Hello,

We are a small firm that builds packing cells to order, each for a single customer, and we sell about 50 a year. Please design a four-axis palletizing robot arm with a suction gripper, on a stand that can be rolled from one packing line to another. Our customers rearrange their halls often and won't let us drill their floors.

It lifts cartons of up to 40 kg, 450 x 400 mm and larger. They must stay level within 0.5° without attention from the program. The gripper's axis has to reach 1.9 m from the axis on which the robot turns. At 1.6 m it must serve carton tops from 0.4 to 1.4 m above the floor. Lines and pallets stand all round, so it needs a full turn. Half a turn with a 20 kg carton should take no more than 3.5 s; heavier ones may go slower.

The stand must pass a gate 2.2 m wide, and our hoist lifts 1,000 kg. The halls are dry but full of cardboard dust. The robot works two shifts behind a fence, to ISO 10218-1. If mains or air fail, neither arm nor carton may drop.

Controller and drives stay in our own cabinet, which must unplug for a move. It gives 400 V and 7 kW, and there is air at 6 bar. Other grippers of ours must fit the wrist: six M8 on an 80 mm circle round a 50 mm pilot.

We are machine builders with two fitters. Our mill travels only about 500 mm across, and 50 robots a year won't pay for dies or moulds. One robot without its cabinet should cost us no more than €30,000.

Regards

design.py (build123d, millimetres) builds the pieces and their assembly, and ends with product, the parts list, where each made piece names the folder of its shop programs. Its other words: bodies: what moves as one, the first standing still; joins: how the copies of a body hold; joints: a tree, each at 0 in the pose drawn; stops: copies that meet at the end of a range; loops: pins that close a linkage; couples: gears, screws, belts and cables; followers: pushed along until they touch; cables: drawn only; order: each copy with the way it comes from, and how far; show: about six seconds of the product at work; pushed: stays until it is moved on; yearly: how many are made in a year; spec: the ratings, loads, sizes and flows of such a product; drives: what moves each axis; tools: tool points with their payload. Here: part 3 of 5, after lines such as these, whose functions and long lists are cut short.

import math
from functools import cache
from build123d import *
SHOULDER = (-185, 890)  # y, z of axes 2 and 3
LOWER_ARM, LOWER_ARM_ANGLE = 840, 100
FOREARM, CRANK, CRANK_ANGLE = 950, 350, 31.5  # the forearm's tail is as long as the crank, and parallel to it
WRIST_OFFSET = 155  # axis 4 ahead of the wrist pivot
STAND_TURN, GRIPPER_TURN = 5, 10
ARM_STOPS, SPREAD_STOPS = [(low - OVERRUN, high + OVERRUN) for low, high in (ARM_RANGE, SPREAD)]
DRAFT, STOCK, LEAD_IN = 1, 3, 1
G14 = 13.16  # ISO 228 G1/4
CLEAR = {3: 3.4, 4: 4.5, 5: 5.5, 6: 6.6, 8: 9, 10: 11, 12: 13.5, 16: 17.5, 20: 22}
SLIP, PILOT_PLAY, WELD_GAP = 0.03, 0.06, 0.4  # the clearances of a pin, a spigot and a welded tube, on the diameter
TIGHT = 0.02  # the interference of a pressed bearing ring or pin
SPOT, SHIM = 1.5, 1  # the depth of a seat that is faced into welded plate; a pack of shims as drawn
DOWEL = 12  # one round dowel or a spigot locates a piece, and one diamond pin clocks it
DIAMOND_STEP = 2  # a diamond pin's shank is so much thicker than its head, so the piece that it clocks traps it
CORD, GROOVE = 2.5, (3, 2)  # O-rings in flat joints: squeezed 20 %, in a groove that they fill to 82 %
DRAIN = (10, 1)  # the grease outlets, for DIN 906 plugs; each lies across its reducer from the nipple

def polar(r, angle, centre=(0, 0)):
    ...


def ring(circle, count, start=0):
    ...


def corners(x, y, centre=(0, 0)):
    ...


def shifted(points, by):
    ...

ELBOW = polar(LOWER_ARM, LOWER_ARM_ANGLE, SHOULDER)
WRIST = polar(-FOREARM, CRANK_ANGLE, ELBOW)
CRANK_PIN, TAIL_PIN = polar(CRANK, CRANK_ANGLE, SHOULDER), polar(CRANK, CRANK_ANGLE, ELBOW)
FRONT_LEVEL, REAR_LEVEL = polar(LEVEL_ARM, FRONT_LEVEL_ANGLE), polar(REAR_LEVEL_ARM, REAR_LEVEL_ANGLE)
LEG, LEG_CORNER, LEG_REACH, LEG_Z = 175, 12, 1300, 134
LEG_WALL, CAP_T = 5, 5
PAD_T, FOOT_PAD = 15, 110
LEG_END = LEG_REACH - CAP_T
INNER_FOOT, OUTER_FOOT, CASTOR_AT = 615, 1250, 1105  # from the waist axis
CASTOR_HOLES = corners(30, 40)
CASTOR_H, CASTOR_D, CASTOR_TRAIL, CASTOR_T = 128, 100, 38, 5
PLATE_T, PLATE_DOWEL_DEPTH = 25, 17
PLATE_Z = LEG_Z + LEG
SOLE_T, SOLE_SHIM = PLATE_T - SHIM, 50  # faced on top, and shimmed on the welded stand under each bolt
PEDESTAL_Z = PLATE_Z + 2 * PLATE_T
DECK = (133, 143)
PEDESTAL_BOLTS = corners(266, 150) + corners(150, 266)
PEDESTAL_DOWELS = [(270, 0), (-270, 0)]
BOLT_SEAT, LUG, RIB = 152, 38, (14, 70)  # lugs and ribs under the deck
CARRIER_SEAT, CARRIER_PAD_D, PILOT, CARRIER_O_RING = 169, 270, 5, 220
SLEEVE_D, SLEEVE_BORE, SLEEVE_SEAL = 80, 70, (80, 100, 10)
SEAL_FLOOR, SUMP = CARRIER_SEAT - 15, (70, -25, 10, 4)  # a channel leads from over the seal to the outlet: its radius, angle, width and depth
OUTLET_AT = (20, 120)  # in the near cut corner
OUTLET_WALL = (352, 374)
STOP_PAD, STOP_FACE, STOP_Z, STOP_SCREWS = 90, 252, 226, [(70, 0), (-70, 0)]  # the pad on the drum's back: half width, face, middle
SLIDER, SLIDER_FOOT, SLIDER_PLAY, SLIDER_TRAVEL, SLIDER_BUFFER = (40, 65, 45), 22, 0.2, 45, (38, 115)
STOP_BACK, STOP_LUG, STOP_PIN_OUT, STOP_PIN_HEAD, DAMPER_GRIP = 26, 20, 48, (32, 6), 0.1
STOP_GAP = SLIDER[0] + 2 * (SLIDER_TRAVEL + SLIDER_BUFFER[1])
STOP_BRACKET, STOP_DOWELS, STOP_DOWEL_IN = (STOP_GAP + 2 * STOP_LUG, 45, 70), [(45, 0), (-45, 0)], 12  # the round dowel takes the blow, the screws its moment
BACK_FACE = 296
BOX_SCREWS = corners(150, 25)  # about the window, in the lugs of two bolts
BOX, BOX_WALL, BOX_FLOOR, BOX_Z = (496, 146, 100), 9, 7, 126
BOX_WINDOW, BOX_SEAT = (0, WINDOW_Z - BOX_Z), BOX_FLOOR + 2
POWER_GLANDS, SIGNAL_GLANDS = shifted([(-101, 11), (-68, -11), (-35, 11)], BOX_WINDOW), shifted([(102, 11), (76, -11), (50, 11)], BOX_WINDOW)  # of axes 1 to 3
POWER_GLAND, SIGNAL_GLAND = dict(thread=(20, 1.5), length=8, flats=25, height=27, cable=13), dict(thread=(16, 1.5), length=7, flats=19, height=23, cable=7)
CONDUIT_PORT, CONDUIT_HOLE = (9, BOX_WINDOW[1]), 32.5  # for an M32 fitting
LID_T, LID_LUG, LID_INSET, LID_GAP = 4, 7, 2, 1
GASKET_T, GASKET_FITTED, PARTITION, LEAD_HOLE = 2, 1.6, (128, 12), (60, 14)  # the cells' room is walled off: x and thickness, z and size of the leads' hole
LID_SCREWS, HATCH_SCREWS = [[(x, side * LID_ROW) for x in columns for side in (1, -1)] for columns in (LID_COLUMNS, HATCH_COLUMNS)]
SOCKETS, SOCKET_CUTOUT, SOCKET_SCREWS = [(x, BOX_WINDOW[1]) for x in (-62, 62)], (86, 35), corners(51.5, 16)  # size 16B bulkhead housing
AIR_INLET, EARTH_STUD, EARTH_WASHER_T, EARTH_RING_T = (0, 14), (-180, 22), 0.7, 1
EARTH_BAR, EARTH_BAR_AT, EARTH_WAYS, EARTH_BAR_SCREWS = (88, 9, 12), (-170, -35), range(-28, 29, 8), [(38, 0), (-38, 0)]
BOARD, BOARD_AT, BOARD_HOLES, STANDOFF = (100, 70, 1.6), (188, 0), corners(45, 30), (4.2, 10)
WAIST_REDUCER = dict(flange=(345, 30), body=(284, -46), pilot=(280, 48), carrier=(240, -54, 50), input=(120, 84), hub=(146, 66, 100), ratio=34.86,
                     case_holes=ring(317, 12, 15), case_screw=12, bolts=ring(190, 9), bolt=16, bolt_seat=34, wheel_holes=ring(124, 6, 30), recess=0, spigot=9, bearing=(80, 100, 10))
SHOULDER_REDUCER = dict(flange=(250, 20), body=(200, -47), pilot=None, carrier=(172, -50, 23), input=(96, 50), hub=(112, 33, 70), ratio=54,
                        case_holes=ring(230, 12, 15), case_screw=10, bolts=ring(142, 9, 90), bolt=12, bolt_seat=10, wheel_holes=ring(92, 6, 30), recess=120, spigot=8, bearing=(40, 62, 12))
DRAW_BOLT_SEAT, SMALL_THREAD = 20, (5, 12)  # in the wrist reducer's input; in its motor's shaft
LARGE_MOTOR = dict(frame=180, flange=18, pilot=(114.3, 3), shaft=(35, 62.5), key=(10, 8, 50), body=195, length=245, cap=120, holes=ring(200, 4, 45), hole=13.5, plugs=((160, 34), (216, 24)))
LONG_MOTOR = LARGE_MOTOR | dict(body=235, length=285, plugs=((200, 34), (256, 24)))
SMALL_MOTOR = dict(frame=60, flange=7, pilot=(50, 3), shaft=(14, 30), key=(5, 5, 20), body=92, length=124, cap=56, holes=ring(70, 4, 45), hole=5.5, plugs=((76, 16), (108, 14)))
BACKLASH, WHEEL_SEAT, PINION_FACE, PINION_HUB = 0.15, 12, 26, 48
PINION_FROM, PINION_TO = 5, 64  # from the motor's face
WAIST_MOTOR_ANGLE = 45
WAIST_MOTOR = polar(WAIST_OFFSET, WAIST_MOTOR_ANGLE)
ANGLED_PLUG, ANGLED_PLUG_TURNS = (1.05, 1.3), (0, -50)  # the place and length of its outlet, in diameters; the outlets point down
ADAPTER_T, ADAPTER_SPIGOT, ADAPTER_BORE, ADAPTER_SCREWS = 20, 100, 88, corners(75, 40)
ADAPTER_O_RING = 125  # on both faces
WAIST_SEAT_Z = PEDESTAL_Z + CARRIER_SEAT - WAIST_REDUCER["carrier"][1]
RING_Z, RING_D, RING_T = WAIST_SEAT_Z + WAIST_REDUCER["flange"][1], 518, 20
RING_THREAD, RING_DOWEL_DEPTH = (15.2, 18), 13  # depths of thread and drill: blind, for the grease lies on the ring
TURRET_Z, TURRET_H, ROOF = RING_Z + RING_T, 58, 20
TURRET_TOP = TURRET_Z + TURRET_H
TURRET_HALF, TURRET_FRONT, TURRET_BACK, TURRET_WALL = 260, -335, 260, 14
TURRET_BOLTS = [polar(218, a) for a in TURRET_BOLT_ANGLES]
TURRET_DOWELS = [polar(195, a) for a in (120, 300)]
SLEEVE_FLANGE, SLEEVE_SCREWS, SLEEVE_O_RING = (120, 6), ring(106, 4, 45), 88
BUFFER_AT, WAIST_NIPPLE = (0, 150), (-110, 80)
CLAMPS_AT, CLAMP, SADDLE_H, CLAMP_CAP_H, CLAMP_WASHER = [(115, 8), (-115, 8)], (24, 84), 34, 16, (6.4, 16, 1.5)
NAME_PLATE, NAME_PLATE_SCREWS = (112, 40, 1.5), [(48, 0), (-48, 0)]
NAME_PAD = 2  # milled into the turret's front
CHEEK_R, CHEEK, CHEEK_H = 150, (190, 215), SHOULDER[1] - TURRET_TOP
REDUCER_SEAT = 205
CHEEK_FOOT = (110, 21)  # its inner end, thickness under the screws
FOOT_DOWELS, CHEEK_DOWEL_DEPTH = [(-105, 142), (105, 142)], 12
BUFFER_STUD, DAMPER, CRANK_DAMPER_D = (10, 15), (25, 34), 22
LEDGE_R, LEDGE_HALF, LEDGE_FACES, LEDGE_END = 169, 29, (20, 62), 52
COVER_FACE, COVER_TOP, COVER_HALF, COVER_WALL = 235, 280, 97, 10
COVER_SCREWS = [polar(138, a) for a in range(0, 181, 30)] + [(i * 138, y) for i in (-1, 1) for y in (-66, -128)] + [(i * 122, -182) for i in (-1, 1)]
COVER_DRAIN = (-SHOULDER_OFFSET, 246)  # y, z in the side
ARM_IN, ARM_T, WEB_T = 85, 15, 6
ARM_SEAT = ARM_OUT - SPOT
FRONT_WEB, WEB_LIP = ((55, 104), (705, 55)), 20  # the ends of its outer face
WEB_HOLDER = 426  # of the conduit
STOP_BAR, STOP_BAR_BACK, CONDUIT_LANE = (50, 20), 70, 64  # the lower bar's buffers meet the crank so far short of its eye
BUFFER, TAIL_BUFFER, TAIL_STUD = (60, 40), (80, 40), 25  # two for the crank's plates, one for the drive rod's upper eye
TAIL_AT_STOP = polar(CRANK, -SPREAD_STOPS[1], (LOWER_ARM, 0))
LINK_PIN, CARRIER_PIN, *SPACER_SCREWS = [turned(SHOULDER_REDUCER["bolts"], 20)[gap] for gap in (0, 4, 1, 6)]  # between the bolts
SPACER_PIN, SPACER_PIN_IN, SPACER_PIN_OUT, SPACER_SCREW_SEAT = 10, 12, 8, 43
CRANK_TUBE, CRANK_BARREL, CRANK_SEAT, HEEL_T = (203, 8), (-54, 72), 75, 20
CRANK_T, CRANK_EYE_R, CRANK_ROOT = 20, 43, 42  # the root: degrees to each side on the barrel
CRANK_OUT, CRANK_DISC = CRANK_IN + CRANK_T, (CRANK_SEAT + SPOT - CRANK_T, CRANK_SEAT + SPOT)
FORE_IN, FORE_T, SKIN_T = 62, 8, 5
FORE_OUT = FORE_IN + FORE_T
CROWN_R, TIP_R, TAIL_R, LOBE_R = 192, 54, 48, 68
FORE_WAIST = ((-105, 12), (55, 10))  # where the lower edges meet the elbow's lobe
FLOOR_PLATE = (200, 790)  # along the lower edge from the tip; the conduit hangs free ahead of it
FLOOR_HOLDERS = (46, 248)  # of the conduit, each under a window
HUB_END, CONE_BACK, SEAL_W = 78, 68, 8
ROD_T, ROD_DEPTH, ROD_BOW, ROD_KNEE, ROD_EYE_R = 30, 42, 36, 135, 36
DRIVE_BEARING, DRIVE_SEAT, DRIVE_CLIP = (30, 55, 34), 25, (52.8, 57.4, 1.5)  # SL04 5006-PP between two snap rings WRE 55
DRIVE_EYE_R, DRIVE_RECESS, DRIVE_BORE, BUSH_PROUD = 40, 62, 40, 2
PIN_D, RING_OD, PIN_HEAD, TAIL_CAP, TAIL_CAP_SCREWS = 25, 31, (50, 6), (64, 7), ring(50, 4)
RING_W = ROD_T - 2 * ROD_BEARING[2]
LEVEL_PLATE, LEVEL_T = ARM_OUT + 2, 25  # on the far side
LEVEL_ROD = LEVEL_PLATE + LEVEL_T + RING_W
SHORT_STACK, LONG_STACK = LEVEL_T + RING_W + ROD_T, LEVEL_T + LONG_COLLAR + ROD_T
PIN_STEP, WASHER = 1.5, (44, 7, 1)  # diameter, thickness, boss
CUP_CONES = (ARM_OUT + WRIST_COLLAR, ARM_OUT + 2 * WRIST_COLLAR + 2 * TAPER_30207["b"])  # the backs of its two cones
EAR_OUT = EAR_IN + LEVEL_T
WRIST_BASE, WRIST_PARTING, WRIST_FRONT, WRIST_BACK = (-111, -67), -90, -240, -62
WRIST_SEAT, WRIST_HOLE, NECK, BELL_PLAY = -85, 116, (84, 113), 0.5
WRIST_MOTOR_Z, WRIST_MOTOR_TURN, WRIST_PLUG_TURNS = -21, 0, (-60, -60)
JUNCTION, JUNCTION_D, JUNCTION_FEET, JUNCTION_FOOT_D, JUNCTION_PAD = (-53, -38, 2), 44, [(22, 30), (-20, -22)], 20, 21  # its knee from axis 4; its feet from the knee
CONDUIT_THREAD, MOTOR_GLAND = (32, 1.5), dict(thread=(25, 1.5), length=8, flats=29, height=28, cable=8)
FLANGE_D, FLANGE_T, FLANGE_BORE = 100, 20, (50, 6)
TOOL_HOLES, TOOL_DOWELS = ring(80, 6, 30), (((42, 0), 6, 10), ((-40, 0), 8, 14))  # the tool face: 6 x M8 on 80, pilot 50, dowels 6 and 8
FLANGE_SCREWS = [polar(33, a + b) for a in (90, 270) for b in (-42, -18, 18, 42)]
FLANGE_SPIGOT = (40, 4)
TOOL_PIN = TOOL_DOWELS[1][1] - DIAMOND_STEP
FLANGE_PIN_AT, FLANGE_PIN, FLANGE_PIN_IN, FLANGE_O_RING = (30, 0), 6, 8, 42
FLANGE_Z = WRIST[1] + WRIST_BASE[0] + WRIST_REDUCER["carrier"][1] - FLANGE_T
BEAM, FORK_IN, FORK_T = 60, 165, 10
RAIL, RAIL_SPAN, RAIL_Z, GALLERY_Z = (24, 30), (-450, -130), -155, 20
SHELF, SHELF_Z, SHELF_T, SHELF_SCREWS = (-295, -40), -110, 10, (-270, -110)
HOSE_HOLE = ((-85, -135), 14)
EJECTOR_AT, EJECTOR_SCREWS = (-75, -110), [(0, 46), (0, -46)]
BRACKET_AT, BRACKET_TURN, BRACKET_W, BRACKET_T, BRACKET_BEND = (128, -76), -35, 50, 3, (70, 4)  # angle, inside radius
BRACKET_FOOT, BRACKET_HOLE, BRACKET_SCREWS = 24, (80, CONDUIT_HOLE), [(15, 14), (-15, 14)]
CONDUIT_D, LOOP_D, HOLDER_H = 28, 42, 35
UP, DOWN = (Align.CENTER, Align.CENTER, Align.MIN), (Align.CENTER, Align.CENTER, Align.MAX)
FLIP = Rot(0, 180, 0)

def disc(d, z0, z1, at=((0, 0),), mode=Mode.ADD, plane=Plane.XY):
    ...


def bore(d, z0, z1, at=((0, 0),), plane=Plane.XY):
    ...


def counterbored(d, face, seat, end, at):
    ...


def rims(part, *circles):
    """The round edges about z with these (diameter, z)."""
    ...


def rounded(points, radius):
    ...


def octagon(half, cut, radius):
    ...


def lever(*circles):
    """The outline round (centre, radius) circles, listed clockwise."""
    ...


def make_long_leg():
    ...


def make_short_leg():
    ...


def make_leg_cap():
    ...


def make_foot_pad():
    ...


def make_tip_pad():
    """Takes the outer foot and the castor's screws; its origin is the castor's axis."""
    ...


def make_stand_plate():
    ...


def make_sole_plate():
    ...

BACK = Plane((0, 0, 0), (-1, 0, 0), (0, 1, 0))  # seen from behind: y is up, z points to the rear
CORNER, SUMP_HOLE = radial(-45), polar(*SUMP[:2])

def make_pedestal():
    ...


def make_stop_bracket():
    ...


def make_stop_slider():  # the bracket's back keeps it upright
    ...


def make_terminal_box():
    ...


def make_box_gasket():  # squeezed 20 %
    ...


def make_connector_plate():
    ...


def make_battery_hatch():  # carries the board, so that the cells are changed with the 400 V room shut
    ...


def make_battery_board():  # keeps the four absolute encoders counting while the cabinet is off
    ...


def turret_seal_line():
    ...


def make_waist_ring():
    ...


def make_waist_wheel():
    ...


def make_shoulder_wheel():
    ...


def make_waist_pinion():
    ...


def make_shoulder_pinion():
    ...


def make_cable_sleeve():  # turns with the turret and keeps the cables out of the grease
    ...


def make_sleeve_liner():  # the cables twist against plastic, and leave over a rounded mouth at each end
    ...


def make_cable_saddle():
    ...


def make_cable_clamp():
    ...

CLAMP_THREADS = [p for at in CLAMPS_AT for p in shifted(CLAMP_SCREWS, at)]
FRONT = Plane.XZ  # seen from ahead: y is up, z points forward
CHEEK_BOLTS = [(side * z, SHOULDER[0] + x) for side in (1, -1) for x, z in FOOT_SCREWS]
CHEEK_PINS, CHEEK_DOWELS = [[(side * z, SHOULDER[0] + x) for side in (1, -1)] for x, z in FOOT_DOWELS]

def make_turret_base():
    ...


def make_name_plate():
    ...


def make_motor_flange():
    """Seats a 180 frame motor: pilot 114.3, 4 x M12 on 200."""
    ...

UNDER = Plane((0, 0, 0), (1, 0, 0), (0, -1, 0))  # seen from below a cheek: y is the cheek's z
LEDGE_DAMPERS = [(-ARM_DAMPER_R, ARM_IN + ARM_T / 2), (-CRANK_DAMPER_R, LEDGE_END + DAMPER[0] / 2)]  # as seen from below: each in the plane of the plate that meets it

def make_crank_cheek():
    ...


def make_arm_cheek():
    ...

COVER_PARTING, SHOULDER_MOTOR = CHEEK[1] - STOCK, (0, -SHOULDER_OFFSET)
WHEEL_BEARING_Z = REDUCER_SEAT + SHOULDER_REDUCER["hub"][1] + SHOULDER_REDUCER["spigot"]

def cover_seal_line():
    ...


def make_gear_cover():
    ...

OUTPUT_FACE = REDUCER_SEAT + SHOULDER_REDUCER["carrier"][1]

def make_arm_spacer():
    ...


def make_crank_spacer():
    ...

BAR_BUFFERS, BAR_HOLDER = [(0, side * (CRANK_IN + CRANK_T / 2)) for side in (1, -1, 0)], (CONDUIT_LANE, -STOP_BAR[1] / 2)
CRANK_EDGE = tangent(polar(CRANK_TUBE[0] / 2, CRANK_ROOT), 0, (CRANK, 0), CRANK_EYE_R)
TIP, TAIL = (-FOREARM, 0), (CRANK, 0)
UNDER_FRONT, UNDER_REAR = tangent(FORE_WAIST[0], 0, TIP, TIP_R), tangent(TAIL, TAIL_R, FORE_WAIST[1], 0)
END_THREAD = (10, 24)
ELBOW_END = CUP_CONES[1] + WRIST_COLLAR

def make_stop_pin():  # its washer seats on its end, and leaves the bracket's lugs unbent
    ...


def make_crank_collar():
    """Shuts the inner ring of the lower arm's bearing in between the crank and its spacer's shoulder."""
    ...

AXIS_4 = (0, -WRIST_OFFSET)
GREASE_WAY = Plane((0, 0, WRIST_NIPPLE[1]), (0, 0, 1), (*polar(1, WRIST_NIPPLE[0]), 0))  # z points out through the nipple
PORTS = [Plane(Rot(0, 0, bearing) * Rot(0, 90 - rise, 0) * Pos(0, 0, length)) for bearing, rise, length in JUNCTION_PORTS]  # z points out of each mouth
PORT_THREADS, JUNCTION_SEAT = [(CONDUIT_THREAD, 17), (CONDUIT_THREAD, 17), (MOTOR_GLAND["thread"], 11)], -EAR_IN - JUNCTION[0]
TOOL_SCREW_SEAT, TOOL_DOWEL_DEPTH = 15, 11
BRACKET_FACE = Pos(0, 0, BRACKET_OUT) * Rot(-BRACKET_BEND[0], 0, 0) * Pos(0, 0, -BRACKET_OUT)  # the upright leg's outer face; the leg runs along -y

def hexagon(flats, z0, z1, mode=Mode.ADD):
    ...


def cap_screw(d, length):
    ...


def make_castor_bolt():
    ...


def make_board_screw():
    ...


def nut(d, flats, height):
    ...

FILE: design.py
def tube(inside, outside, z0, z1):
    with BuildPart() as part:
        disc(outside, z0, z1)
        bore(inside, z0, z1)
    return part.part


def dowel(d, length):
    with BuildPart() as pin:
        disc(d, 0, length)
        chamfer(rims(pin, (d, 0), (d, length)), d / 10)
    return pin.part


DIAMOND_PINS = {  # the head's diameter, and the lengths of shank and head
    "Pedestal": (DOWEL, PLATE_DOWEL_DEPTH, 45), "Stop": (DOWEL, STOP_DOWEL_IN, STOP_DOWEL_IN), "Turret": (DOWEL, RING_DOWEL_DEPTH, 17), "Cheek": (DOWEL, CHEEK_DOWEL_DEPTH, CHEEK_DOWEL_DEPTH),
    "Spacer": (SPACER_PIN, SPACER_PIN_IN, SPACER_PIN_OUT), "Flange": (FLANGE_PIN, FLANGE_PIN_IN, FLANGE_PIN_IN), "Tool": (TOOL_PIN, TOOL_DOWELS[1][2], TOOL_DOWEL_DEPTH - 1)}


def diamond_pin(d, shank, head):
    """The round shank is pressed in under z = 0. The head bears on two lands, which let its hole lie 0.16 off each way along x."""
    land, waist, pressed = d / 12, d / 3, d + DIAMOND_STEP + TIGHT  # two half widths, and a diameter
    with BuildPart() as pin:
        disc(d - PILOT_PLAY, 0, head)
        chamfer(rims(pin, (d - PILOT_PLAY, head)), d / 10)
        with BuildSketch():
            Polygon((waist, 0), (land, d / 2), (-land, d / 2), (-waist, 0), (-land, -d / 2), (land, -d / 2), align=None)
        extrude(amount=head, mode=Mode.INTERSECT)
        disc(pressed, -shank, 0)
        chamfer(rims(pin, (pressed, -shank)), d / 10)
    return pin.part


def make_sole_shim():
    with BuildPart() as shim:
        Box(SOLE_SHIM, SOLE_SHIM, SHIM, align=UP)
        bore(CLEAR[16], 0, SHIM)
    return shim.part


FOOT_STEM, FOOT_SOLE = (34, 185), (94, 3)


def make_levelling_foot():
    with BuildPart() as foot:
        with BuildSketch(Plane.XZ):
            Polygon((0, FOOT_SOLE[1]), (50, FOOT_SOLE[1]), (50, 8), (44, 14), (17, 22), (0, 22), align=None)
        revolve(axis=Axis.Z)
        hexagon(27, 22, FOOT_STEM[0])
        disc(20, *FOOT_STEM)
    return foot.part


def make_foot_sole():
    with BuildPart() as sole:
        disc(FOOT_SOLE[0], 0, FOOT_SOLE[1])
    return sole.part


CASTOR_AXLE = Plane((-CASTOR_TRAIL, 0, CASTOR_D / 2 - CASTOR_H), (1, 0, 0), (0, 1, 0))


def make_castor_plate():
    with BuildPart() as plate:
        extrude(rounded(corners(42.5, 50), 8), -CASTOR_T)
        bore(CLEAR[8], -CASTOR_T, 0, CASTOR_HOLES)
        disc(60, -10, -CASTOR_T)  # ball race
        disc(14, -20.2, -10)  # king pin
        disc(22, -23, -20.2)
    return plate.part


def make_castor_fork():
    with BuildPart() as fork:
        with BuildSketch(Plane.XZ):
            add(lever(((-26, -19), 4), ((26, -19), 4), ((-CASTOR_TRAIL, CASTOR_D / 2 - CASTOR_H), 14)))
        extrude(amount=26, both=True)
        with Locations((0, 0, -20)):
            Box(200, 44, 200, align=DOWN, mode=Mode.SUBTRACT)
        disc(64, -15, -10.1)
        bore(14.1, -21, -10)
        disc(12, -26, 26, plane=CASTOR_AXLE)
        for side in (-1, 1):
            disc(19, side * 26, side * 32, plane=CASTOR_AXLE)
    return fork.part


def make_castor_wheel():
    with BuildPart() as part:
        disc(CASTOR_D, -18, 18, plane=CASTOR_AXLE)
        fillet(part.edges().filter_by(GeomType.CIRCLE), 5)
        for side in (-1, 1):
            bore(72, side * 8, side * 18, plane=CASTOR_AXLE)
        disc(30, -21.8, 21.8, plane=CASTOR_AXLE)
        bore(12.1, -22, 22, plane=CASTOR_AXLE)
    return part.part


def taper_cup(size):
    slope = math.tan(math.radians(size["angle"]))
    with BuildPart() as cup:
        disc(size["od"], 0, size["c"])
        fillet(rims(cup, (size["od"], 0)), 1.5)
        Cone(0.04 - size["apex"] * slope, 0.04 + (size["c"] - size["apex"]) * slope, size["c"], align=UP, mode=Mode.SUBTRACT)
    return cup.part


def taper_cone(size):
    """The inner ring with its cage of rollers."""
    t, b, roller = size["t"], size["b"], size["roller"]
    low, high = t - 0.87 * b, t - 0.19 * b
    r_low, r_high = [(z - size["apex"]) * math.tan(math.radians(size["angle"])) for z in (low, high)]
    with BuildPart() as cone_:
        with BuildSketch(Plane.XZ):
            Polygon((size["bore"] / 2, t - b), (r_low - 0.8 * roller, t - b), (r_low - 0.8 * roller, low), (r_low, low), (r_high, high),
                    (r_high - 0.7 * roller, high), (r_high - 0.7 * roller, t), (size["bore"] / 2, t), align=None)
        revolve(axis=Axis.Z)
    return cone_.part


def ball_ring(size, outer):
    """The row of balls is drawn as one bead on the inner ring, which runs in the outer ring's groove."""
    inside, outside, width = size
    pitch, ball = (inside + outside) / 2, (outside - inside) / 4
    with BuildPart() as part:
        add(tube(pitch + 0.6 * ball, outside, 0, width) if outer else tube(inside, pitch - 0.6 * ball, 0, width))
        with Locations((0, 0, width / 2)):
            Torus(pitch / 2, ball / 2 + 0.02 * outer, mode=Mode.SUBTRACT if outer else Mode.ADD)
    return part.part


def roller_ring(outer):
    """The two rows of rollers are drawn as one band on the inner ring, which runs between the outer ring's ribs."""
    (inside, outside, width), rib, race, rows = DRIVE_BEARING, 39.6, 49, 11
    with BuildPart() as part:
        if outer:
            add(tube(rib + 2, outside, (1 - width) / 2, (width - 1) / 2))
            bore(race + 0.04, -rows - 0.05, rows + 0.05)
            for side in (-1, 1):
                add(tube(*DRIVE_CLIP[:2], side * DRIVE_SEAT / 2, side * (DRIVE_SEAT / 2 + DRIVE_CLIP[2])), mode=Mode.SUBTRACT)
        else:
            add([tube(inside, rib, -width / 2, width / 2), tube(inside, race, -rows, rows)])
    return part.part


def make_snap_ring():
    with BuildPart() as clip:
        add(tube(*DRIVE_CLIP[:2], 0, DRIVE_CLIP[2]))
        Box(DRIVE_CLIP[1], 4, DRIVE_CLIP[2], align=(Align.MIN, Align.CENTER, Align.MIN), mode=Mode.SUBTRACT)
    return clip.part


def lip_seal(d, od, w):
    """The air side lies on z = 0."""
    r, h = d / 2, (od - d) / 2
    case = [(0.93, 0), (1, 0.1), (1, 0.9), (0.93, 1), (0.76, 1), (0.72, 0.95), (0.72, 0.28)]
    lip = [(0.3, 0.28), (0.25, 0.42), (0.36, 0.6), (0.36, 0.88), (0.23, 0.95), (0, 0.72), (0.2, 0.28), (0.22, 0)]
    with BuildPart() as seal:
        with BuildSketch(Plane.XZ):
            Polygon(*[(r + a * h, b * w) for a, b in case], *[(r + a * w, b * w) for a, b in lip], align=None)
        revolve(axis=Axis.Z)
    return seal.part


def sealed_pilot(size):
    """Diameter and z of the O-ring's place on a reducer's case."""
    return (size["pilot"][0], size["pilot"][1] - 9) if size["pilot"] else (size["body"][0], -12)


def reducer_case(size):
    """Flange, body and pilot are ground h7, with a lead-in."""
    t, inside = size["flange"][1], size["carrier"][0]
    steps = [(step[0] - PILOT_PLAY, step[1]) for step in (size["flange"], size["body"], size["pilot"]) if step]
    with BuildPart() as case:
        for d, z in steps:
            disc(d, 0, z)
        chamfer(rims(case, *steps), LEAD_IN / 2)
        seat, z = sealed_pilot(size)
        bore(seat + 1, z - 2, z + 2)
        disc(seat - 4.8, z - 2, z + 2)
        bore(inside + 0.1, -100, 100)
        bore(inside + 10.1, -20.1, -3.9)  # its angular-contact main bearings
        bore(CLEAR[size["case_screw"]], 0, t, size["case_holes"])
        if not size["pilot"]:
            bore(17, t / 2, t, size["case_holes"])
    return case.part

def reducer_carrier(size):
    (d, face, top), gear = size["carrier"], size["input"][0]
    with BuildPart() as carrier:
        disc(d - PILOT_PLAY, face, top)
        chamfer(rims(carrier, (d - PILOT_PLAY, face)), LEAD_IN / 2)
        disc(d + 10, -20, -4)
        bore(gear + 0.1, -16, top)
        bore(gear + 8.1, -0.1, 10.1)  # the centre gear's inner bearing
        bore(18, -16, top, ring(gear + 16, 3, 30))
        if "bolts" not in size:
            bore(FLANGE_SPIGOT[0], face, face + FLANGE_SPIGOT[1] + 1)
            bore(20, face, 0)
            bore(6, face, face + 12, FLANGE_SCREWS)
            bore(FLANGE_PIN + DIAMOND_STEP, face, face + FLANGE_PIN_IN, [FLANGE_PIN_AT])
        else:
            counterbored(size["bolt"], top, size["bolt_seat"], face, size["bolts"])
            bore(size["recess"] or size["input"][1] + 10, face, face + PILOT + 1 if size["recess"] else 0)
        if size is SHOULDER_REDUCER:
            bore(SPACER_PIN, face, face + SPACER_PIN_IN, [CARRIER_PIN])
            bore(8, face, face + 16, SPACER_SCREWS)
    return carrier.part


def reducer_input(size):
    (d, hollow), top = size["input"], size["carrier"][2]
    with BuildPart() as gear:
        disc(d + 8, 0, 10)
        if hollow:
            hub, seat, spigot = size["hub"]
            disc(d, -10, seat)
            disc(hub, top + 1, seat)
            disc(spigot - TIGHT - SLIP, seat, seat + size["spigot"])
            bore(hollow, -10, seat + size["spigot"])
            bore(size["bearing"][1] - 8, seat + size["spigot"] - 1, seat + size["spigot"])
            bore(8, top + 1, seat, size["wheel_holes"])
        else:  # keyed to the wrist motor's shaft, and drawn onto its shoulder by a bolt
            end, (shaft_d, length), key = WRIST_MOTOR_Z - WRIST_BASE[0] - PINION_FROM, SMALL_MOTOR["shaft"], SMALL_MOTOR["key"]
            disc(d, -10, end)
            bore(shaft_d, end - length, end)
            with Locations((0, 0, end)):
                Box(shaft_d / 2 + 2.3, key[0], length, align=(Align.MIN, Align.CENTER, Align.MAX), mode=Mode.SUBTRACT)
            counterbored(SMALL_THREAD[0], -10, DRAW_BOLT_SEAT, end, [(0, 0)])
    return gear.part


def o_ring(size):
    seat, z = sealed_pilot(size)
    with BuildPart() as cord:
        with Locations((0, 0, z)):
            Torus(seat / 2 - 0.9, 1.5)
    return cord.part


def plain_o_ring(inside):
    with BuildPart() as cord:
        Torus((inside + CORD) / 2, CORD / 2)
    return cord.part


def cord_ring(line):
    with BuildPart() as cord:
        with BuildSketch(Plane(line @ 0, z_dir=line % 0)):
            Circle(CORD / 2)
        sweep(path=line)
    return cord.part


def motor_case(size):
    """The flange's face lies on z = 0 and the shaft points to -z; the sockets face +x."""
    frame, flange, body, length, journal = size["frame"], size["flange"], size["body"], size["length"], 1.3 * size["shaft"][0]
    with BuildPart() as case:
        extrude(rounded(corners(frame / 2, frame / 2), frame / 16), flange)
        disc(size["pilot"][0] - PILOT_PLAY, -size["pilot"][1], 0)
        extrude(octagon(0.485 * frame, 0.27 * frame, frame / 20), body)
        disc(size["cap"], body, length)
        chamfer(rims(case, (size["cap"], length)), frame / 22)
        for z, d in size["plugs"]:
            disc(d + 8, 0.3 * frame, frame / 2, [(0, z)], plane=Plane.YZ)
            disc(d, frame / 2, frame / 2 + 0.4 * d, [(0, z)], plane=Plane.YZ)
        bore(0.88 * frame, flange, 0.95 * body)
        bore(0.85 * size["cap"], body, length - frame / 16)
        bore(journal + 0.1, -size["pilot"][1], body)  # the rotor's two bearings
        bore(size["hole"], 0, flange, size["holes"])
    return case.part


def motor_stator(size):
    return tube(0.57 * size["frame"], 0.88 * size["frame"], size["flange"] + 0.05 * size["body"], 0.68 * size["body"])


def motor_brake(size):
    """Coil, springs and pressure plate round the rotor's friction disc."""
    with BuildPart() as brake:
        add(tube(1.3 * size["shaft"][0] + 2, 0.8 * size["frame"], 0.73 * size["body"], 0.95 * size["body"]))
        bore(0.7 * size["frame"], 0.77 * size["body"] - 0.1, 0.8 * size["body"] + 0.1)
    return brake.part


def motor_encoder(size):
    return tube(0.4 * size["shaft"][0] + 0.2, 0.7 * size["cap"], size["body"], (size["body"] + 2 * size["length"]) / 3)


def motor_rotor(size):
    (d, length), (width, height, key), body = size["shaft"], size["key"], size["body"]
    with BuildPart() as rotor:
        disc(d, -length, 0)
        disc(1.3 * d, -PINION_FROM, body - 0.5)
        disc(0.56 * size["frame"], size["flange"] + 0.05 * body, 0.68 * body)  # magnets
        disc(0.68 * size["frame"], 0.77 * body, 0.8 * body)  # brake disc
        disc(0.4 * d, 0, (body + size["length"]) / 2)  # drives the encoder
        with BuildSketch(Plane.YZ):
            with Locations((0, -(length + PINION_FROM) / 2)):
                SlotOverall(key, width, rotation=90)
        extrude(amount=d / 2 + 0.375 * height)
        screw, depth = SMALL_THREAD if size is SMALL_MOTOR else END_THREAD
        bore(screw, -length, depth - length)
    return rotor.part


def plug_length(d):
    return 1.5 * d


def motor_plug(d):
    """A keyed round plug with a coupling ring and a cable clamp."""
    with BuildPart() as plug:
        disc(d + 5, 0, 0.6 * d)
        disc(0.9 * d, 0, 1.1 * d)
        disc(0.65 * d, 0, plug_length(d))
        bore(d, 0, 0.4 * d)
    return plug.part


def angled_plug(d):
    """The same with an elbow, whose cable leaves toward +x."""
    with BuildPart() as plug:
        disc(d + 5, 0, 0.6 * d)
        disc(0.9 * d, 0, plug_length(d))
        chamfer(rims(plug, (0.9 * d, plug_length(d))), d / 10)
        disc(0.65 * d, 0, ANGLED_PLUG[1] * d, [(0, ANGLED_PLUG[0] * d)], plane=Plane.YZ)
        bore(d, 0, 0.4 * d)
    return plug.part


SOCKET_BACK = 16


def make_heavy_duty_socket():
    with BuildPart() as socket:
        extrude(rounded(corners(57.5, 21.5), 5), 4)
        extrude(rounded(corners(46.5, 21.5), 5), 28)
        extrude(rounded(corners(41, 16.5), 3), -SOCKET_BACK)
        extrude(Pos(0, 0, 14) * rounded(corners(42, 17), 3), 14, mode=Mode.SUBTRACT)
        disc(6, 14, 25, [(x, y) for x in range(-30, 31, 12) for y in (-7, 7)])
        bore(CLEAR[4], 0, 4, SOCKET_SCREWS)
    return socket.part


def push_in(thread, depth, flats, length):
    """A push-in fitting for 8 mm tube; its thread points to -z."""
    with BuildPart() as fitting:
        hexagon(flats, 0, 7)
        disc(14, 7, length)
        disc(thread, -depth, 0)
        bore(6, -depth, length)
        bore(8, 4, length)
    return fitting.part


def make_rail_plug():
    with BuildPart() as plug:
        disc(18, 0, 3)
        disc(G14, -10, 0)
        hexagon(6, -4, 3, Mode.SUBTRACT)
    return plug.part


def make_grease_nipple():
    with BuildPart() as nipple:
        disc(6, -5.5, 0)
        hexagon(7, 0, 3)
        disc(4.8, 3, 7)
        with Locations((0, 0, 7.5)):
            Sphere(3.25)
    return nipple.part


def make_drain_plug():
    with BuildPart() as plug:
        disc(DRAIN[0], -8, 0)
        chamfer(rims(plug, (DRAIN[0], 0), (DRAIN[0], -8)), 0.6)
        hexagon(5, -4, 0, Mode.SUBTRACT)
    return plug.part


TWIN_HOLES = [(0, 5), (0, -5)]  # in the seal of the wrist motor's gland


def cable_gland(size, holes=((0, 0),)):
    """Body, seal and dome nut, tightened on its cable; the thread points to -z."""
    flats, height = size["flats"], size["height"]
    with BuildPart() as gland:
        disc(0.96 * flats, 0, height)
        fillet(rims(gland, (0.96 * flats, height)), 0.18 * flats)
        hexagon(flats, 0, 0.24 * height)
        hexagon(flats, 0.28 * height, 0.64 * height)
        disc(size["thread"][0], -size["length"], 0)
        bore(size["cable"], -size["length"], height, holes)
    return gland.part


RING_WIRE = (26.5, 0, 2.8)  # where the wire leaves a ring terminal


def make_earth_ring():
    with BuildPart() as terminal:
        disc(12, 0, EARTH_RING_T)
        Box(14, 4.8, EARTH_RING_T, align=(Align.MIN, Align.CENTER, Align.MIN))
        disc(6.7, 13, RING_WIRE[0], [RING_WIRE[1:]], plane=Plane.YZ)
        bore(6.4, 0, EARTH_RING_T)
    return terminal.part


def make_earth_bar():
    """Each way is a cross hole with a screw of its own."""
    with BuildPart() as bar:
        Box(*EARTH_BAR, align=UP)
        disc(6, EARTH_BAR[2], EARTH_BAR[2] + 3, [(x, 0) for x in EARTH_WAYS])
        bore(5, -EARTH_BAR[1], EARTH_BAR[1], [(x, EARTH_BAR[2] / 2) for x in EARTH_WAYS], FRONT)
        bore(CLEAR[4], 0, EARTH_BAR[2], EARTH_BAR_SCREWS)
    return bar.part


def make_hose_grommet():
    with BuildPart() as grommet:
        disc(HOSE_HOLE[1], 0, FORK_T)
        disc(HOSE_HOLE[1] + 4, -2, 0)
        disc(HOSE_HOLE[1] + 4, FORK_T, FORK_T + 2)
        bore(7, -2, FORK_T + 2)
    return grommet.part


def make_buffer():
    with BuildPart() as buffer:
        disc(75, 0, 50)
        fillet(rims(buffer, (75, 50)), 6)
        disc(12, -18, 0)
    return buffer.part


def stop_buffer(size, stud):
    with BuildPart() as buffer:
        disc(size[0], 0, size[1])
        chamfer(rims(buffer, size), LEAD_IN)
        disc(BUFFER_STUD[0], -stud, 0)
    return buffer.part


def crash_damper(d):
    """A steel tube that folds between a hexagon foot and a striking cap."""
    height = DAMPER[1]
    with BuildPart() as damper:
        hexagon(21, 0, 4)
        disc(d, 4, height - 3)
        disc(20, height - 3, height)
        chamfer(rims(damper, (20, height)), LEAD_IN)
        disc(BUFFER_STUD[0], -BUFFER_STUD[1], 0)
    return damper.part


def make_slider_buffer():
    """An aluminium tube that folds between two caps. The cap on z = 0 grips the pin with a rubber ring, drawn as a tight bore"""
    d, length = SLIDER_BUFFER
    with BuildPart() as damper:
        disc(d, -length, 0)
        for z in (0, 4 - length):
            disc(d + 3, z - 4, z)
        bore(PIN_D + 0.5, -length, 4 - length)
        bore(d - 3, 4 - length, -4)
        bore(PIN_D - PILOT_PLAY - DAMPER_GRIP, -4, 0)
    return damper.part


def make_cup_fitting():
    with BuildPart() as fitting:
        hexagon(17, -6, 0)
        disc(G14, 0, 9.5)
        disc(12, -15, 0)
        with Locations((0, 0, -10.5)):
            Cone(6, 7, 3.6, align=DOWN)
        bore(6, -15, 9.5)
    return fitting.part


def make_suction_cup():
    with BuildPart() as cup:
        with BuildSketch(Plane.XZ):
            Polygon((6, -6), (6, -10.5), (7, -10.5), (6, -14.1), (6, -21.5), (26.4, -21.5), (40, -28), (40, -27), (29.3, -18.7), (10, -13.2), (10, -6), align=None)
        revolve(axis=Axis.Z)
    return cup.part


EJECTOR_PORTS = [(-22, 30), (0, 30), (22, 30)]  # vacuum, air, vacuum; on its front
EJECTOR_SOCKET, EJECTOR_PLUG = (0, 53, 22), 12  # x, height and how far ahead; M12


def make_ejector():
    with BuildPart() as ejector:
        extrude(rounded(corners(36, 54), 4), 6)
        extrude(rounded(corners(36, 38), 4), 44)
        with Locations((0, 6, 44)):
            Box(20, 56, 18, align=UP)  # vacuum switch
        with Locations((-20, 10, 44), (20, 10, 44)):
            Box(15, 42, 16, align=UP)  # suction valve and blow-off valve
        disc(EJECTOR_PLUG, EJECTOR_SOCKET[2], EJECTOR_SOCKET[2] + 0.4 * EJECTOR_PLUG, [EJECTOR_SOCKET[:2]], plane=FRONT)
        disc(14, 38, 52, EJECTOR_PORTS[::2], plane=FRONT)
        disc(14, 38, 40, EJECTOR_PORTS[1:2], plane=FRONT)
        bore(CLEAR[5], 0, 6, EJECTOR_SCREWS)
    return ejector.part


def conduit_holder(d):
    """Snaps round a corrugated conduit that runs along x; an M6 insert in its foot."""
    with BuildPart() as holder:
        disc(22, 0, HOLDER_H - d / 2 + 2)
        disc(d + 8, -12, 12, [(0, HOLDER_H)], plane=Plane.YZ)
        bore(d, -12, 12, [(0, HOLDER_H)], Plane.YZ)
        bore(6, 0, 12)
    return holder.part


FITTING = (-14, 36)  # the ends of a conduit fitting's thread and body


def conduit_fitting(d):
    with BuildPart() as fitting:
        disc(max(d + 6, 38), 0, FITTING[1])
        disc(CONDUIT_THREAD[0], FITTING[0], 0)
        bore(24, *FITTING)
        bore(d, 6, FITTING[1])
    return fitting.part


# ---- Where the links stand
def link(point, angle=0):
    """x runs along the link, z along the pivot toward the near side."""
    return Plane((0, *point), (0, *polar(1, angle)), (1, 0, 0)).location


def on(frame, points, z=0, turn=Pos()):
    return [frame * Pos(x, y, z) * turn for x, y in points]


def along(frame, start, end):
    return frame * Pos(*start) * Rot(0, 0, math.degrees(math.atan2(end[1] - start[1], end[0] - start[0]))) * Rot(90, 0, 0)


def clocking(frame, at, z=0, turn=Pos(), about=(0, 0)):
    """A diamond pin's place: its x lies along the line from the dowel or spigot that locates the piece."""
    return frame * Pos(*at, z) * Rot(0, 0, math.degrees(math.atan2(at[1] - about[1], at[0] - about[0]))) * turn


def up(z):
    return Pos(0, 0, z)


STAND = Rot(0, 0, STAND_TURN)
LEGS = [STAND * Rot(0, 0, 45 + 90 * k) for k in range(4)]
CASTORS = [leg_ * Pos(CASTOR_AT, 0, LEG_Z) * Rot(0, 0, 180 * (k > 1)) for k, leg_ in enumerate(LEGS)]
FOOTING = STAND * up(PEDESTAL_Z)
BOX_AT = FOOTING * Pos(0, BACK_FACE, BOX_Z) * BACK.location
LID = BOX_AT * up(BOX[2] + GASKET_FITTED)
STOP = FOOTING * Pos(0, STOP_FACE, STOP_Z) * BACK.location
STOP_AXIS = STOP * Plane.YZ.location * Pos(0, STOP_PIN_OUT)
OUTLET = FOOTING * CORNER.location * Pos(*OUTLET_AT)
OUTLET_FITTINGS = [FOOTING * Pos(*SUMP_HOLE, DECK[0]) * FLIP, OUTLET * up(OUTLET_WALL[0]) * FLIP]
BOARD_FRAME = LID * Pos(*BOARD_AT, LID_T - STANDOFF[1]) * FLIP
BOX_SEATS, EARTH_FRAME = on(BOX_AT, shifted(BOX_SCREWS, BOX_WINDOW), BOX_SEAT), LID * Pos(*EARTH_BAR_AT) * FLIP
EARTH_RINGS = [LID * Pos(*EARTH_STUD, -EARTH_WASHER_T) * FLIP, BOX_SEATS[1] * up(EARTH_WASHER_T) * Rot(0, 0, 180)]
BOX_SCREW_SEATS = [BOX_SEATS[0], EARTH_RINGS[1] * up(EARTH_RING_T), *BOX_SEATS[2:]]
WAIST, TURRET = up(WAIST_SEAT_Z), up(TURRET_Z)
WAIST_INPUT = WAIST * Rot(0, 0, WAIST_MOTOR_ANGLE)
NAME_FRAME = TURRET * Pos(0, TURRET_FRONT + NAME_PAD, TURRET_H / 2) * FRONT.location
ARM, CRANK_FRAME, FORE = link(SHOULDER, LOWER_ARM_ANGLE), link(SHOULDER, CRANK_ANGLE), link(ELBOW, CRANK_ANGLE)
CHEEKS = [link(SHOULDER), link(SHOULDER) * FLIP]  # near: axis 3, far: axis 2
SEATS = [side * up(REDUCER_SEAT) for side in CHEEKS]
CARRIERS = [CRANK_FRAME * up(REDUCER_SEAT), ARM * FLIP * up(REDUCER_SEAT)]
WHEELS = [WAIST_INPUT * up(WAIST_REDUCER["hub"][1])] + [seat * up(SHOULDER_REDUCER["hub"][1]) for seat in SEATS]
WHEEL_BEARINGS = [WHEELS[0] * up(WAIST_REDUCER["spigot"])] + [side * up(WHEEL_BEARING_Z) for side in CHEEKS]
SPACERS = [(CRANK_FRAME, CRANK_SEAT), (ARM * FLIP, ARM_SEAT)]
# The two stop bars face the crank's edge and the drive rod's upper eye, where these stand at the ends of the spread; the upper one backs the rear web
BARS = [ARM * Rot(0, 0, -SPREAD_STOPS[0]) * Pos(CRANK, 0) * Rot(0, 0, CRANK_EDGE - 90) * Pos(-STOP_BAR_BACK, CRANK_EYE_R + BUFFER[1]) * Rot(90, 0, 0),
        ARM * Pos(*TAIL_AT_STOP) * Pos(0, DRIVE_EYE_R + TAIL_BUFFER[1] + WEB_T) * Rot(90, 0, 0)]
BUFFERS = on(BARS[0], BAR_BUFFERS[:2]) + on(BARS[1], BAR_BUFFERS[2:], WEB_T)
DAMPERS = on(CHEEKS[1] * UNDER.location, LEDGE_DAMPERS, -LEDGE_FACES[0]) + on(CHEEKS[1] * UNDER.location, LEDGE_DAMPERS[:1], -LEDGE_FACES[1], FLIP)  # arm forward, crank, arm back
CLAMPS = on(up(TURRET_TOP), CLAMPS_AT, SADDLE_H)
ADAPTERS = [Pos(*WAIST_MOTOR, TURRET_TOP)] + [side * Pos(*SHOULDER_MOTOR, COVER_TOP) * Rot(0, 0, 180 * k) for k, side in enumerate(CHEEKS)]
MOTORS = [adapter * up(ADAPTER_T) for adapter in ADAPTERS]
ROTORS = [MOTORS[0] * Rot(0, 0, WAIST_MOTOR_ANGLE), *MOTORS[1:]]
ELBOW_AXIS, CUP, WRIST_AXIS = ARM * Pos(LOWER_ARM, 0), link(ELBOW) * FLIP, link(WRIST)
HOUSING = Pos(0, *WRIST)
HAND = HOUSING * Pos(*AXIS_4)
WRIST_DRIVE, WRIST_MOTOR = HAND * up(WRIST_BASE[0]), HAND * up(WRIST_MOTOR_Z) * Rot(0, 0, WRIST_MOTOR_TURN)
TOOL = Pos(0, WRIST[0] - WRIST_OFFSET, FLANGE_Z) * Rot(0, 0, GRIPPER_TURN)
RAILS = [TOOL * Pos(side * (FORK_IN - RAIL[0] / 2), 0, RAIL_Z) for side in (1, -1)]
SHELF_TOP = TOOL * up(SHELF_Z + SHELF_T)
BRACKET, EJECTOR = SHELF_TOP * Pos(*BRACKET_AT) * Rot(0, 0, BRACKET_TURN), SHELF_TOP * Pos(*EJECTOR_AT)
VALVE_PLUG = EJECTOR * FRONT.location * Pos(*EJECTOR_SOCKET)
GLAND = BRACKET * BRACKET_FACE * Pos(0, -BRACKET_HOLE[0], BRACKET_T)
# The six rod eyes, on the rods' middle planes: crank, tail, turret lug, elbow plate rear and front, wrist
LEVEL_PINS = shifted([SHOULDER, ELBOW], REAR_LEVEL) + shifted([ELBOW, WRIST], FRONT_LEVEL)
EYES = [link(CRANK_PIN, CRANK_ANGLE), link(TAIL_PIN, CRANK_ANGLE)] + [link(pin) * up(-LEVEL_ROD - ROD_T / 2) for pin in LEVEL_PINS]
EYE_BEARINGS = [eye * turn * up(RING_W / 2) for eye in EYES[2:] for turn in (Pos(), FLIP)]
PIN_SEAT = up(ROD_T / 2 + PIN_STEP)
PINS = [EYES[0] * up(CRANK_OUT), EYES[1] * up(FORE_OUT), EYES[2] * PIN_SEAT, EYES[3] * up(ROD_T / 2 + RING_W + LEVEL_T)] + [eye * FLIP * PIN_SEAT for eye in EYES[4:]]
STACKS = [2 * fork + BUSH_PROUD - WASHER[2] for fork in (CRANK_OUT, FORE_OUT)] + [PIN_STEP + LONG_STACK, SHORT_STACK] + [PIN_STEP + stack - WASHER[2] for stack in (SHORT_STACK, LONG_STACK)]
WASHERS = [rotor * up(-PINION_TO) * FLIP for rotor in ROTORS] + [pin * up(-stack - WASHER[2]) * FLIP for pin, stack in zip(PINS, STACKS)]
WASHERS += [CUP * up(ELBOW_END), WRIST_AXIS * FLIP * up(EAR_OUT), STOP_AXIS * FLIP * up(STOP_BRACKET[0] / 2 + SLIDER_PLAY + WASHER[2])]
ELBOW_CONES = [ELBOW_AXIS * turn * up(CONE_BACK) for turn in (Pos(), FLIP)]  # z points out of each cone's back
SMALL_CONES = [CUP * up(CUP_CONES[0]) * FLIP, CUP * up(CUP_CONES[1])] + [WRIST_AXIS * turn * up(CONE_BACK) for turn in (Pos(), FLIP)]
WEB_FRAME, FLOOR_FRAME = along(ARM, *FRONT_WEB), along(FORE, polar(TIP_R, UNDER_FRONT, TIP), FORE_WAIST[0]) * Pos(FLOOR_PLATE[0], 0, -SKIN_T)
HOLDERS = [CLAMPS[0] * up(CLAMP_CAP_H), BARS[0] * Pos(-STOP_BAR[0] / 2, *BAR_HOLDER) * Rot(0, -90, 0) * Rot(0, 0, 180), WEB_FRAME * Pos(WEB_HOLDER, 0, WEB_T)]
HOLDERS += [FLOOR_FRAME * Pos(x, 0) * FLIP for x in FLOOR_HOLDERS[::-1]]
KNEE = HAND * Pos(*JUNCTION)
INLET, LOOP_START, BRANCH = [KNEE * port.location for port in PORTS]
JUNCTION_SEATS = on(KNEE * Plane.YZ.location, JUNCTION_FEET, JUNCTION_SEAT, FLIP)
SEAL_SEAT = up(HUB_END - CONE_BACK - LEAD_IN / 2) * FLIP
MOTOR_SIZES = (LONG_MOTOR, LARGE_MOTOR, LARGE_MOTOR, SMALL_MOTOR)
PLUGS = [[motor * Pos(size["frame"] / 2, 0, z) * Rot(0, 90, 0) for z, _ in size["plugs"]] for motor, size in zip(MOTORS + [WRIST_MOTOR], MOTOR_SIZES)]
WAIST_PLUGS, WRIST_PLUGS = [[at * Rot(0, 0, turn) for at, turn in zip(PLUGS[axis], turns)] for axis, turns in ((0, ANGLED_PLUG_TURNS), (3, WRIST_PLUG_TURNS))]
IN_GROOVE = up(CORD / 2 - GROOVE[1])  # an O-ring on its groove's floor
NIPPLES = [Pos(*WAIST_NIPPLE, TURRET_TOP)] + [side * up(COVER_TOP) for side in CHEEKS] + [HAND * GREASE_WAY.location * up(NECK[0] / 2)]
DRAINS = [side * Plane.YZ.location * Pos(*COVER_DRAIN, COVER_HALF) for side in CHEEKS] + [TOOL * up(FLANGE_BORE[1]) * FLIP]
FORKS = [TOOL * Plane.YZ.location * up(x) for x in (FORK_IN, -FORK_IN - FORK_T)]


def on_forks(points):
    return on(FORKS[0], points, FORK_T) + on(FORKS[1], points, 0, FLIP)


def copies(shape, places):
    return [place * shape for place in places]


if __name__ == "__main__":
    assembly = Compound(children=[
        # stand
        LEGS[0] * up(LEG_Z + LEG / 2) * make_long_leg(),  # Long leg-1
        *copies(make_short_leg(), [leg_ * up(LEG_Z + LEG / 2) for leg_ in LEGS[1::2]]),  # Short leg
        *copies(make_leg_cap(), [leg_ * Pos(LEG_END, 0, LEG_Z + LEG / 2) * Rot(0, 90, 0) for leg_ in LEGS]),  # Leg cap
        *copies(make_foot_pad(), [leg_ * Pos(INNER_FOOT, 0, LEG_Z - PAD_T) for leg_ in LEGS]),  # Foot pad
        *copies(make_tip_pad(), [leg_ * Pos(CASTOR_AT, 0, LEG_Z + LEG_WALL) for leg_ in LEGS]),  # Tip pad
        STAND * up(PLATE_Z) * make_stand_plate(),  # Stand plate-1
        *copies(make_sole_shim(), on(STAND, PEDESTAL_BOLTS, PLATE_Z + PLATE_T)),  # Sole shim
        FOOTING * up(-SOLE_T) * make_sole_plate(),  # Sole plate-1
        *copies(make_levelling_foot(), [leg_ * Pos(x, 0) for x in (INNER_FOOT, OUTER_FOOT) for leg_ in LEGS]),  # Levelling foot
        *copies(make_foot_sole(), [leg_ * Pos(x, 0) for x in (INNER_FOOT, OUTER_FOOT) for leg_ in LEGS]),  # Foot sole
        *copies(nut(20, 30, 18), [leg_ * Pos(x, 0, z - 18) for x, z in ((INNER_FOOT, LEG_Z - PAD_T), (OUTER_FOOT, LEG_Z)) for leg_ in LEGS]),  # Foot nut
        *copies(make_castor_plate(), CASTORS),  # Castor plate
        *copies(make_castor_fork(), CASTORS),  # Castor fork
        *copies(make_castor_wheel(), CASTORS),  # Castor wheel
        *copies(make_castor_bolt(), [p for castor in CASTORS for p in on(castor, CASTOR_HOLES, -CASTOR_T, FLIP)]),  # Castor bolt
        # pedestal and terminal box
        FOOTING * make_pedestal(),  # Pedestal-1
        STAND * Pos(*PEDESTAL_DOWELS[0], PLATE_Z + 10) * dowel(DOWEL, 60),  # Pedestal dowel-1
        clocking(STAND, PEDESTAL_DOWELS[1], PLATE_Z + PLATE_T) * diamond_pin(*DIAMOND_PINS["Pedestal"]),  # Pedestal diamond pin-1
        *copies(cap_screw(16, 200), on(FOOTING, PEDESTAL_BOLTS, BOLT_SEAT)),  # Pedestal screw
        FOOTING * up(SEAL_FLOOR) * lip_seal(*SLEEVE_SEAL),  # Sleeve seal-1
        *copies(push_in(DRAIN[0], 8, 15, 18), OUTLET_FITTINGS),  # Outlet fitting
        OUTLET * up(OUTLET_WALL[1]) * make_drain_plug(),  # Outlet plug-1
        STOP * make_stop_bracket(),  # Stop bracket-1
        STOP * Pos(*STOP_DOWELS[0], -STOP_DOWEL_IN) * dowel(DOWEL, 2 * STOP_DOWEL_IN),  # Stop dowel-1
        clocking(STOP, STOP_DOWELS[1], 0, FLIP) * diamond_pin(*DIAMOND_PINS["Stop"]),  # Stop diamond pin-1
        *copies(cap_screw(12, 35), on(STOP, STOP_SCREWS, STOP_BACK - 13)),  # Stop bracket screw
        STOP * make_stop_slider(),  # Stop slider-1
        *copies(make_slider_buffer(), [STOP_AXIS * turn * up(STOP_GAP / 2) for turn in (Pos(), FLIP)]),  # Slider buffer
        STOP_AXIS * up(STOP_BRACKET[0] / 2) * make_stop_pin(),  # Stop pin-1
        BOX_AT * make_terminal_box(),  # Terminal box-1
        *copies(cap_screw(6, 20), BOX_SCREW_SEATS),  # Box screw
        *copies(cable_gland(POWER_GLAND), on(BOX_AT, POWER_GLANDS, BOX_SEAT)),  # Power gland
        *copies(cable_gland(SIGNAL_GLAND), on(BOX_AT, SIGNAL_GLANDS, BOX_SEAT)),  # Signal gland
        BOX_AT * Pos(*CONDUIT_PORT) * FLIP * conduit_fitting(CONDUIT_D),  # Box conduit fitting-1
        BOX_AT * up(BOX[2] + (GASKET_FITTED - GASKET_T) / 2) * make_box_gasket(),  # Box gasket-1
        LID * make_connector_plate(),  # Connector plate-1

        *copies(cap_screw(5, 16), on(LID, LID_SCREWS, LID_T)),  # Connector plate screw
        LID * make_battery_hatch(),  # Battery hatch-1
        *copies(cap_screw(5, 16), on(LID, HATCH_SCREWS, LID_T)),  # Hatch screw
        LID * Pos(*SOCKETS[0], LID_T) * make_heavy_duty_socket(),  # Power socket-1
        LID * Pos(*SOCKETS[1], LID_T) * make_heavy_duty_socket(),  # Signal socket-1
        *copies(cap_screw(4, 8), [p for at in SOCKETS for p in on(LID, shifted(SOCKET_SCREWS, at), LID_T + 4)]),  # Socket screw
        LID * Pos(*AIR_INLET, LID_T) * push_in(16, 20, 19, 18),  # Air inlet-1
        LID * Pos(*AIR_INLET) * FLIP * nut(16, 19, 2.5),  # Air inlet nut-1
        LID * Pos(*EARTH_STUD, LID_T) * cap_screw(6, 12),  # Earth screw-1
        *copies(tube(6.4, 11, -EARTH_WASHER_T, 0), EARTH_RINGS),  # Earth washer
        *copies(make_earth_ring(), EARTH_RINGS),  # Earth ring
        EARTH_RINGS[0] * up(EARTH_RING_T) * nut(6, 10, 5.2),  # Earth nut-1
        EARTH_FRAME * make_earth_bar(),  # Earth bar-1
        *copies(cap_screw(4, 16), on(EARTH_FRAME, EARTH_BAR_SCREWS, EARTH_BAR[2])),  # Earth bar screw
        *copies(tube(3, STANDOFF[0], 0, STANDOFF[1]), on(LID, shifted(BOARD_HOLES, BOARD_AT), LID_T, FLIP)),  # Standoff
        BOARD_FRAME * make_battery_board(),  # Battery board-1
        *copies(make_board_screw(), on(BOARD_FRAME, BOARD_HOLES, BOARD[2])),  # Board screw
        # axis 1
        WAIST * reducer_case(WAIST_REDUCER),  # Waist reducer case-1
        WAIST * STAND * reducer_carrier(WAIST_REDUCER),  # Waist reducer carrier-1
        WAIST_INPUT * reducer_input(WAIST_REDUCER),  # Waist reducer input-1
        WAIST * o_ring(WAIST_REDUCER),  # Waist reducer O-ring-1
        FOOTING * up(CARRIER_SEAT) * IN_GROOVE * plain_o_ring(CARRIER_O_RING),  # Carrier O-ring-1
        *copies(cap_screw(16, 110), on(WAIST * STAND, WAIST_REDUCER["bolts"], WAIST_REDUCER["bolt_seat"])),  # Waist carrier screw
        up(RING_Z) * make_waist_ring(),  # Waist ring-1
        *copies(tube(13, 24, 0, 2.5), on(WAIST, WAIST_REDUCER["case_holes"], 0, FLIP)),  # Waist case washer
        *copies(cap_screw(12, 45), on(WAIST, WAIST_REDUCER["case_holes"], -2.5, FLIP)),  # Waist case screw
        TURRET * IN_GROOVE * cord_ring(turret_seal_line()),  # Turret O-ring-1
        WHEELS[0] * make_waist_wheel(),  # Waist wheel-1
        WHEEL_BEARINGS[0] * ball_ring(WAIST_REDUCER["bearing"], outer=True),  # Waist gear bearing outer ring-1
        WHEEL_BEARINGS[0] * ball_ring(WAIST_REDUCER["bearing"], outer=False),  # Waist gear bearing inner ring-1
        ROTORS[0] * up(-PINION_TO) * make_waist_pinion(),  # Waist pinion-1
        TURRET * make_turret_base(),  # Turret base-1
        TURRET * Pos(*TURRET_DOWELS[0], -RING_DOWEL_DEPTH) * dowel(DOWEL, 30),  # Turret dowel-1
        clocking(TURRET, TURRET_DOWELS[1]) * diamond_pin(*DIAMOND_PINS["Turret"]),  # Turret diamond pin-1
        *copies(cap_screw(12, 60), on(TURRET, TURRET_BOLTS, TURRET_H - 13)),  # Turret screw
        up(TURRET_TOP) * IN_GROOVE * plain_o_ring(SLEEVE_O_RING),  # Sleeve O-ring-1
        up(TURRET_TOP) * make_cable_sleeve(),  # Cable sleeve-1
        *copies(cap_screw(6, 16), on(up(TURRET_TOP), SLEEVE_SCREWS, SLEEVE_FLANGE[1])),  # Sleeve screw
        up(TURRET_TOP) * make_sleeve_liner(),  # Sleeve liner-1
        *copies(make_cable_saddle(), [at * FLIP for at in CLAMPS]),  # Cable saddle
        *copies(make_cable_clamp(), CLAMPS),  # Cable clamp
        *copies(tube(*CLAMP_WASHER[:2], 0, CLAMP_WASHER[2]), on(up(TURRET_TOP), CLAMP_THREADS, SADDLE_H + CLAMP_CAP_H)),  # Cable clamp washer
        *copies(cap_screw(6, 60), on(up(TURRET_TOP), CLAMP_THREADS, SADDLE_H + CLAMP_CAP_H + CLAMP_WASHER[2])),  # Cable clamp screw
        NAME_FRAME * make_name_plate(),  # Name plate-1
        *copies(cap_screw(4, 8), on(NAME_FRAME, NAME_PLATE_SCREWS, NAME_PLATE[2])),  # Name plate screw
        Pos(*BUFFER_AT, TURRET_TOP) * make_buffer(),  # Crank buffer-1
        *copies(stop_buffer(BUFFER, BUFFER_STUD[1]), BUFFERS[:2]),  # Stop buffer
        BUFFERS[2] * stop_buffer(TAIL_BUFFER, TAIL_STUD),  # Tail buffer-1
        *copies(crash_damper(DAMPER[0]), DAMPERS[::2]),  # Crash damper
        DAMPERS[1] * crash_damper(CRANK_DAMPER_D),  # Crank damper-1
        *copies(make_grease_nipple(), NIPPLES),  # Grease nipple
        *copies(make_drain_plug(), DRAINS),  # Drain plug
        # axes 2 and 3
        CHEEKS[0] * make_crank_cheek(),  # Crank cheek-1
        CHEEKS[1] * make_arm_cheek(),  # Arm cheek-1
        *copies(dowel(DOWEL, 24), on(up(TURRET_TOP - CHEEK_DOWEL_DEPTH), CHEEK_DOWELS)),  # Cheek dowel
        *copies(diamond_pin(*DIAMOND_PINS["Cheek"]), [clocking(up(TURRET_TOP), at, about=about) for at, about in zip(CHEEK_PINS, CHEEK_DOWELS)]),  # Cheek diamond pin
        *copies(cap_screw(12, 40), on(up(TURRET_TOP), CHEEK_BOLTS, CHEEK_FOOT[1])),  # Cheek screw
        *copies(reducer_case(SHOULDER_REDUCER), SEATS),  # Shoulder reducer case
        *copies(reducer_carrier(SHOULDER_REDUCER), CARRIERS),  # Shoulder reducer carrier
        *copies(reducer_input(SHOULDER_REDUCER), SEATS),  # Shoulder reducer input
        *copies(o_ring(SHOULDER_REDUCER), SEATS),  # Shoulder reducer O-ring
        *copies(cap_screw(10, 30), [p for seat in SEATS for p in on(seat, SHOULDER_REDUCER["case_holes"], SHOULDER_REDUCER["flange"][1] / 2)]),  # Shoulder case screw
        CRANK_FRAME * make_crank_spacer(),  # Crank spacer-1
        CRANK_FRAME * up(CRANK_SEAT) * make_crank_collar(),  # Crank collar-1
        ARM * FLIP * make_arm_spacer(),  # Arm spacer-1
        *copies(diamond_pin(*DIAMOND_PINS["Spacer"]), [p for at, face in SPACERS for p in (clocking(at, CARRIER_PIN, OUTPUT_FACE), clocking(at, LINK_PIN, face, FLIP))]),  # Spacer diamond pin
        *copies(cap_screw(8, 55), [p for at, _ in SPACERS for p in on(at, SPACER_SCREWS, OUTPUT_FACE - SPACER_SCREW_SEAT, FLIP)]),  # Spacer screw
        *copies(cap_screw(12, 160), on(CARRIERS[0], SHOULDER_REDUCER["bolts"], SHOULDER_REDUCER["bolt_seat"])),  # Crank screw
        *copies(cap_screw(12, 130), on(CARRIERS[1], SHOULDER_REDUCER["bolts"], SHOULDER_REDUCER["bolt_seat"])),  # Arm screw
        *copies(make_shoulder_wheel(), WHEELS[1:]),  # Shoulder wheel
        *copies(ball_ring(SHOULDER_REDUCER["bearing"], outer=True), WHEEL_BEARINGS[1:]),  # Shoulder gear bearing outer ring
        *copies(ball_ring(SHOULDER_REDUCER["bearing"], outer=False), WHEEL_BEARINGS[1:]),  # Shoulder gear bearing inner ring
        *copies(cap_screw(8, 20), [p for at, size in zip(WHEELS, (WAIST_REDUCER, SHOULDER_REDUCER, SHOULDER_REDUCER)) for p in on(at, size["wheel_holes"], WHEEL_SEAT)]),  # Wheel screw
        *copies(make_shoulder_pinion(), [rotor * up(-PINION_TO) for rotor in ROTORS[1:]]),  # Shoulder pinion
        *copies(make_gear_cover(), CHEEKS),  # Gear cover
        *copies(cord_ring(cover_seal_line()), [side * up(CHEEK[1] + GROOVE[1] - CORD / 2) for side in CHEEKS]),  # Cover O-ring
        *copies(cap_screw(8, 25), [p for side in CHEEKS for p in on(side, COVER_SCREWS, COVER_FACE - 8)]),  # Cover screw
        # the three large motors
        *copies(make_motor_flange(), ADAPTERS),  # Motor flange
        *copies(plain_o_ring(ADAPTER_O_RING), [face * IN_GROOVE for adapter, motor in zip(ADAPTERS, MOTORS) for face in (adapter * FLIP, motor)]),  # Motor O-ring
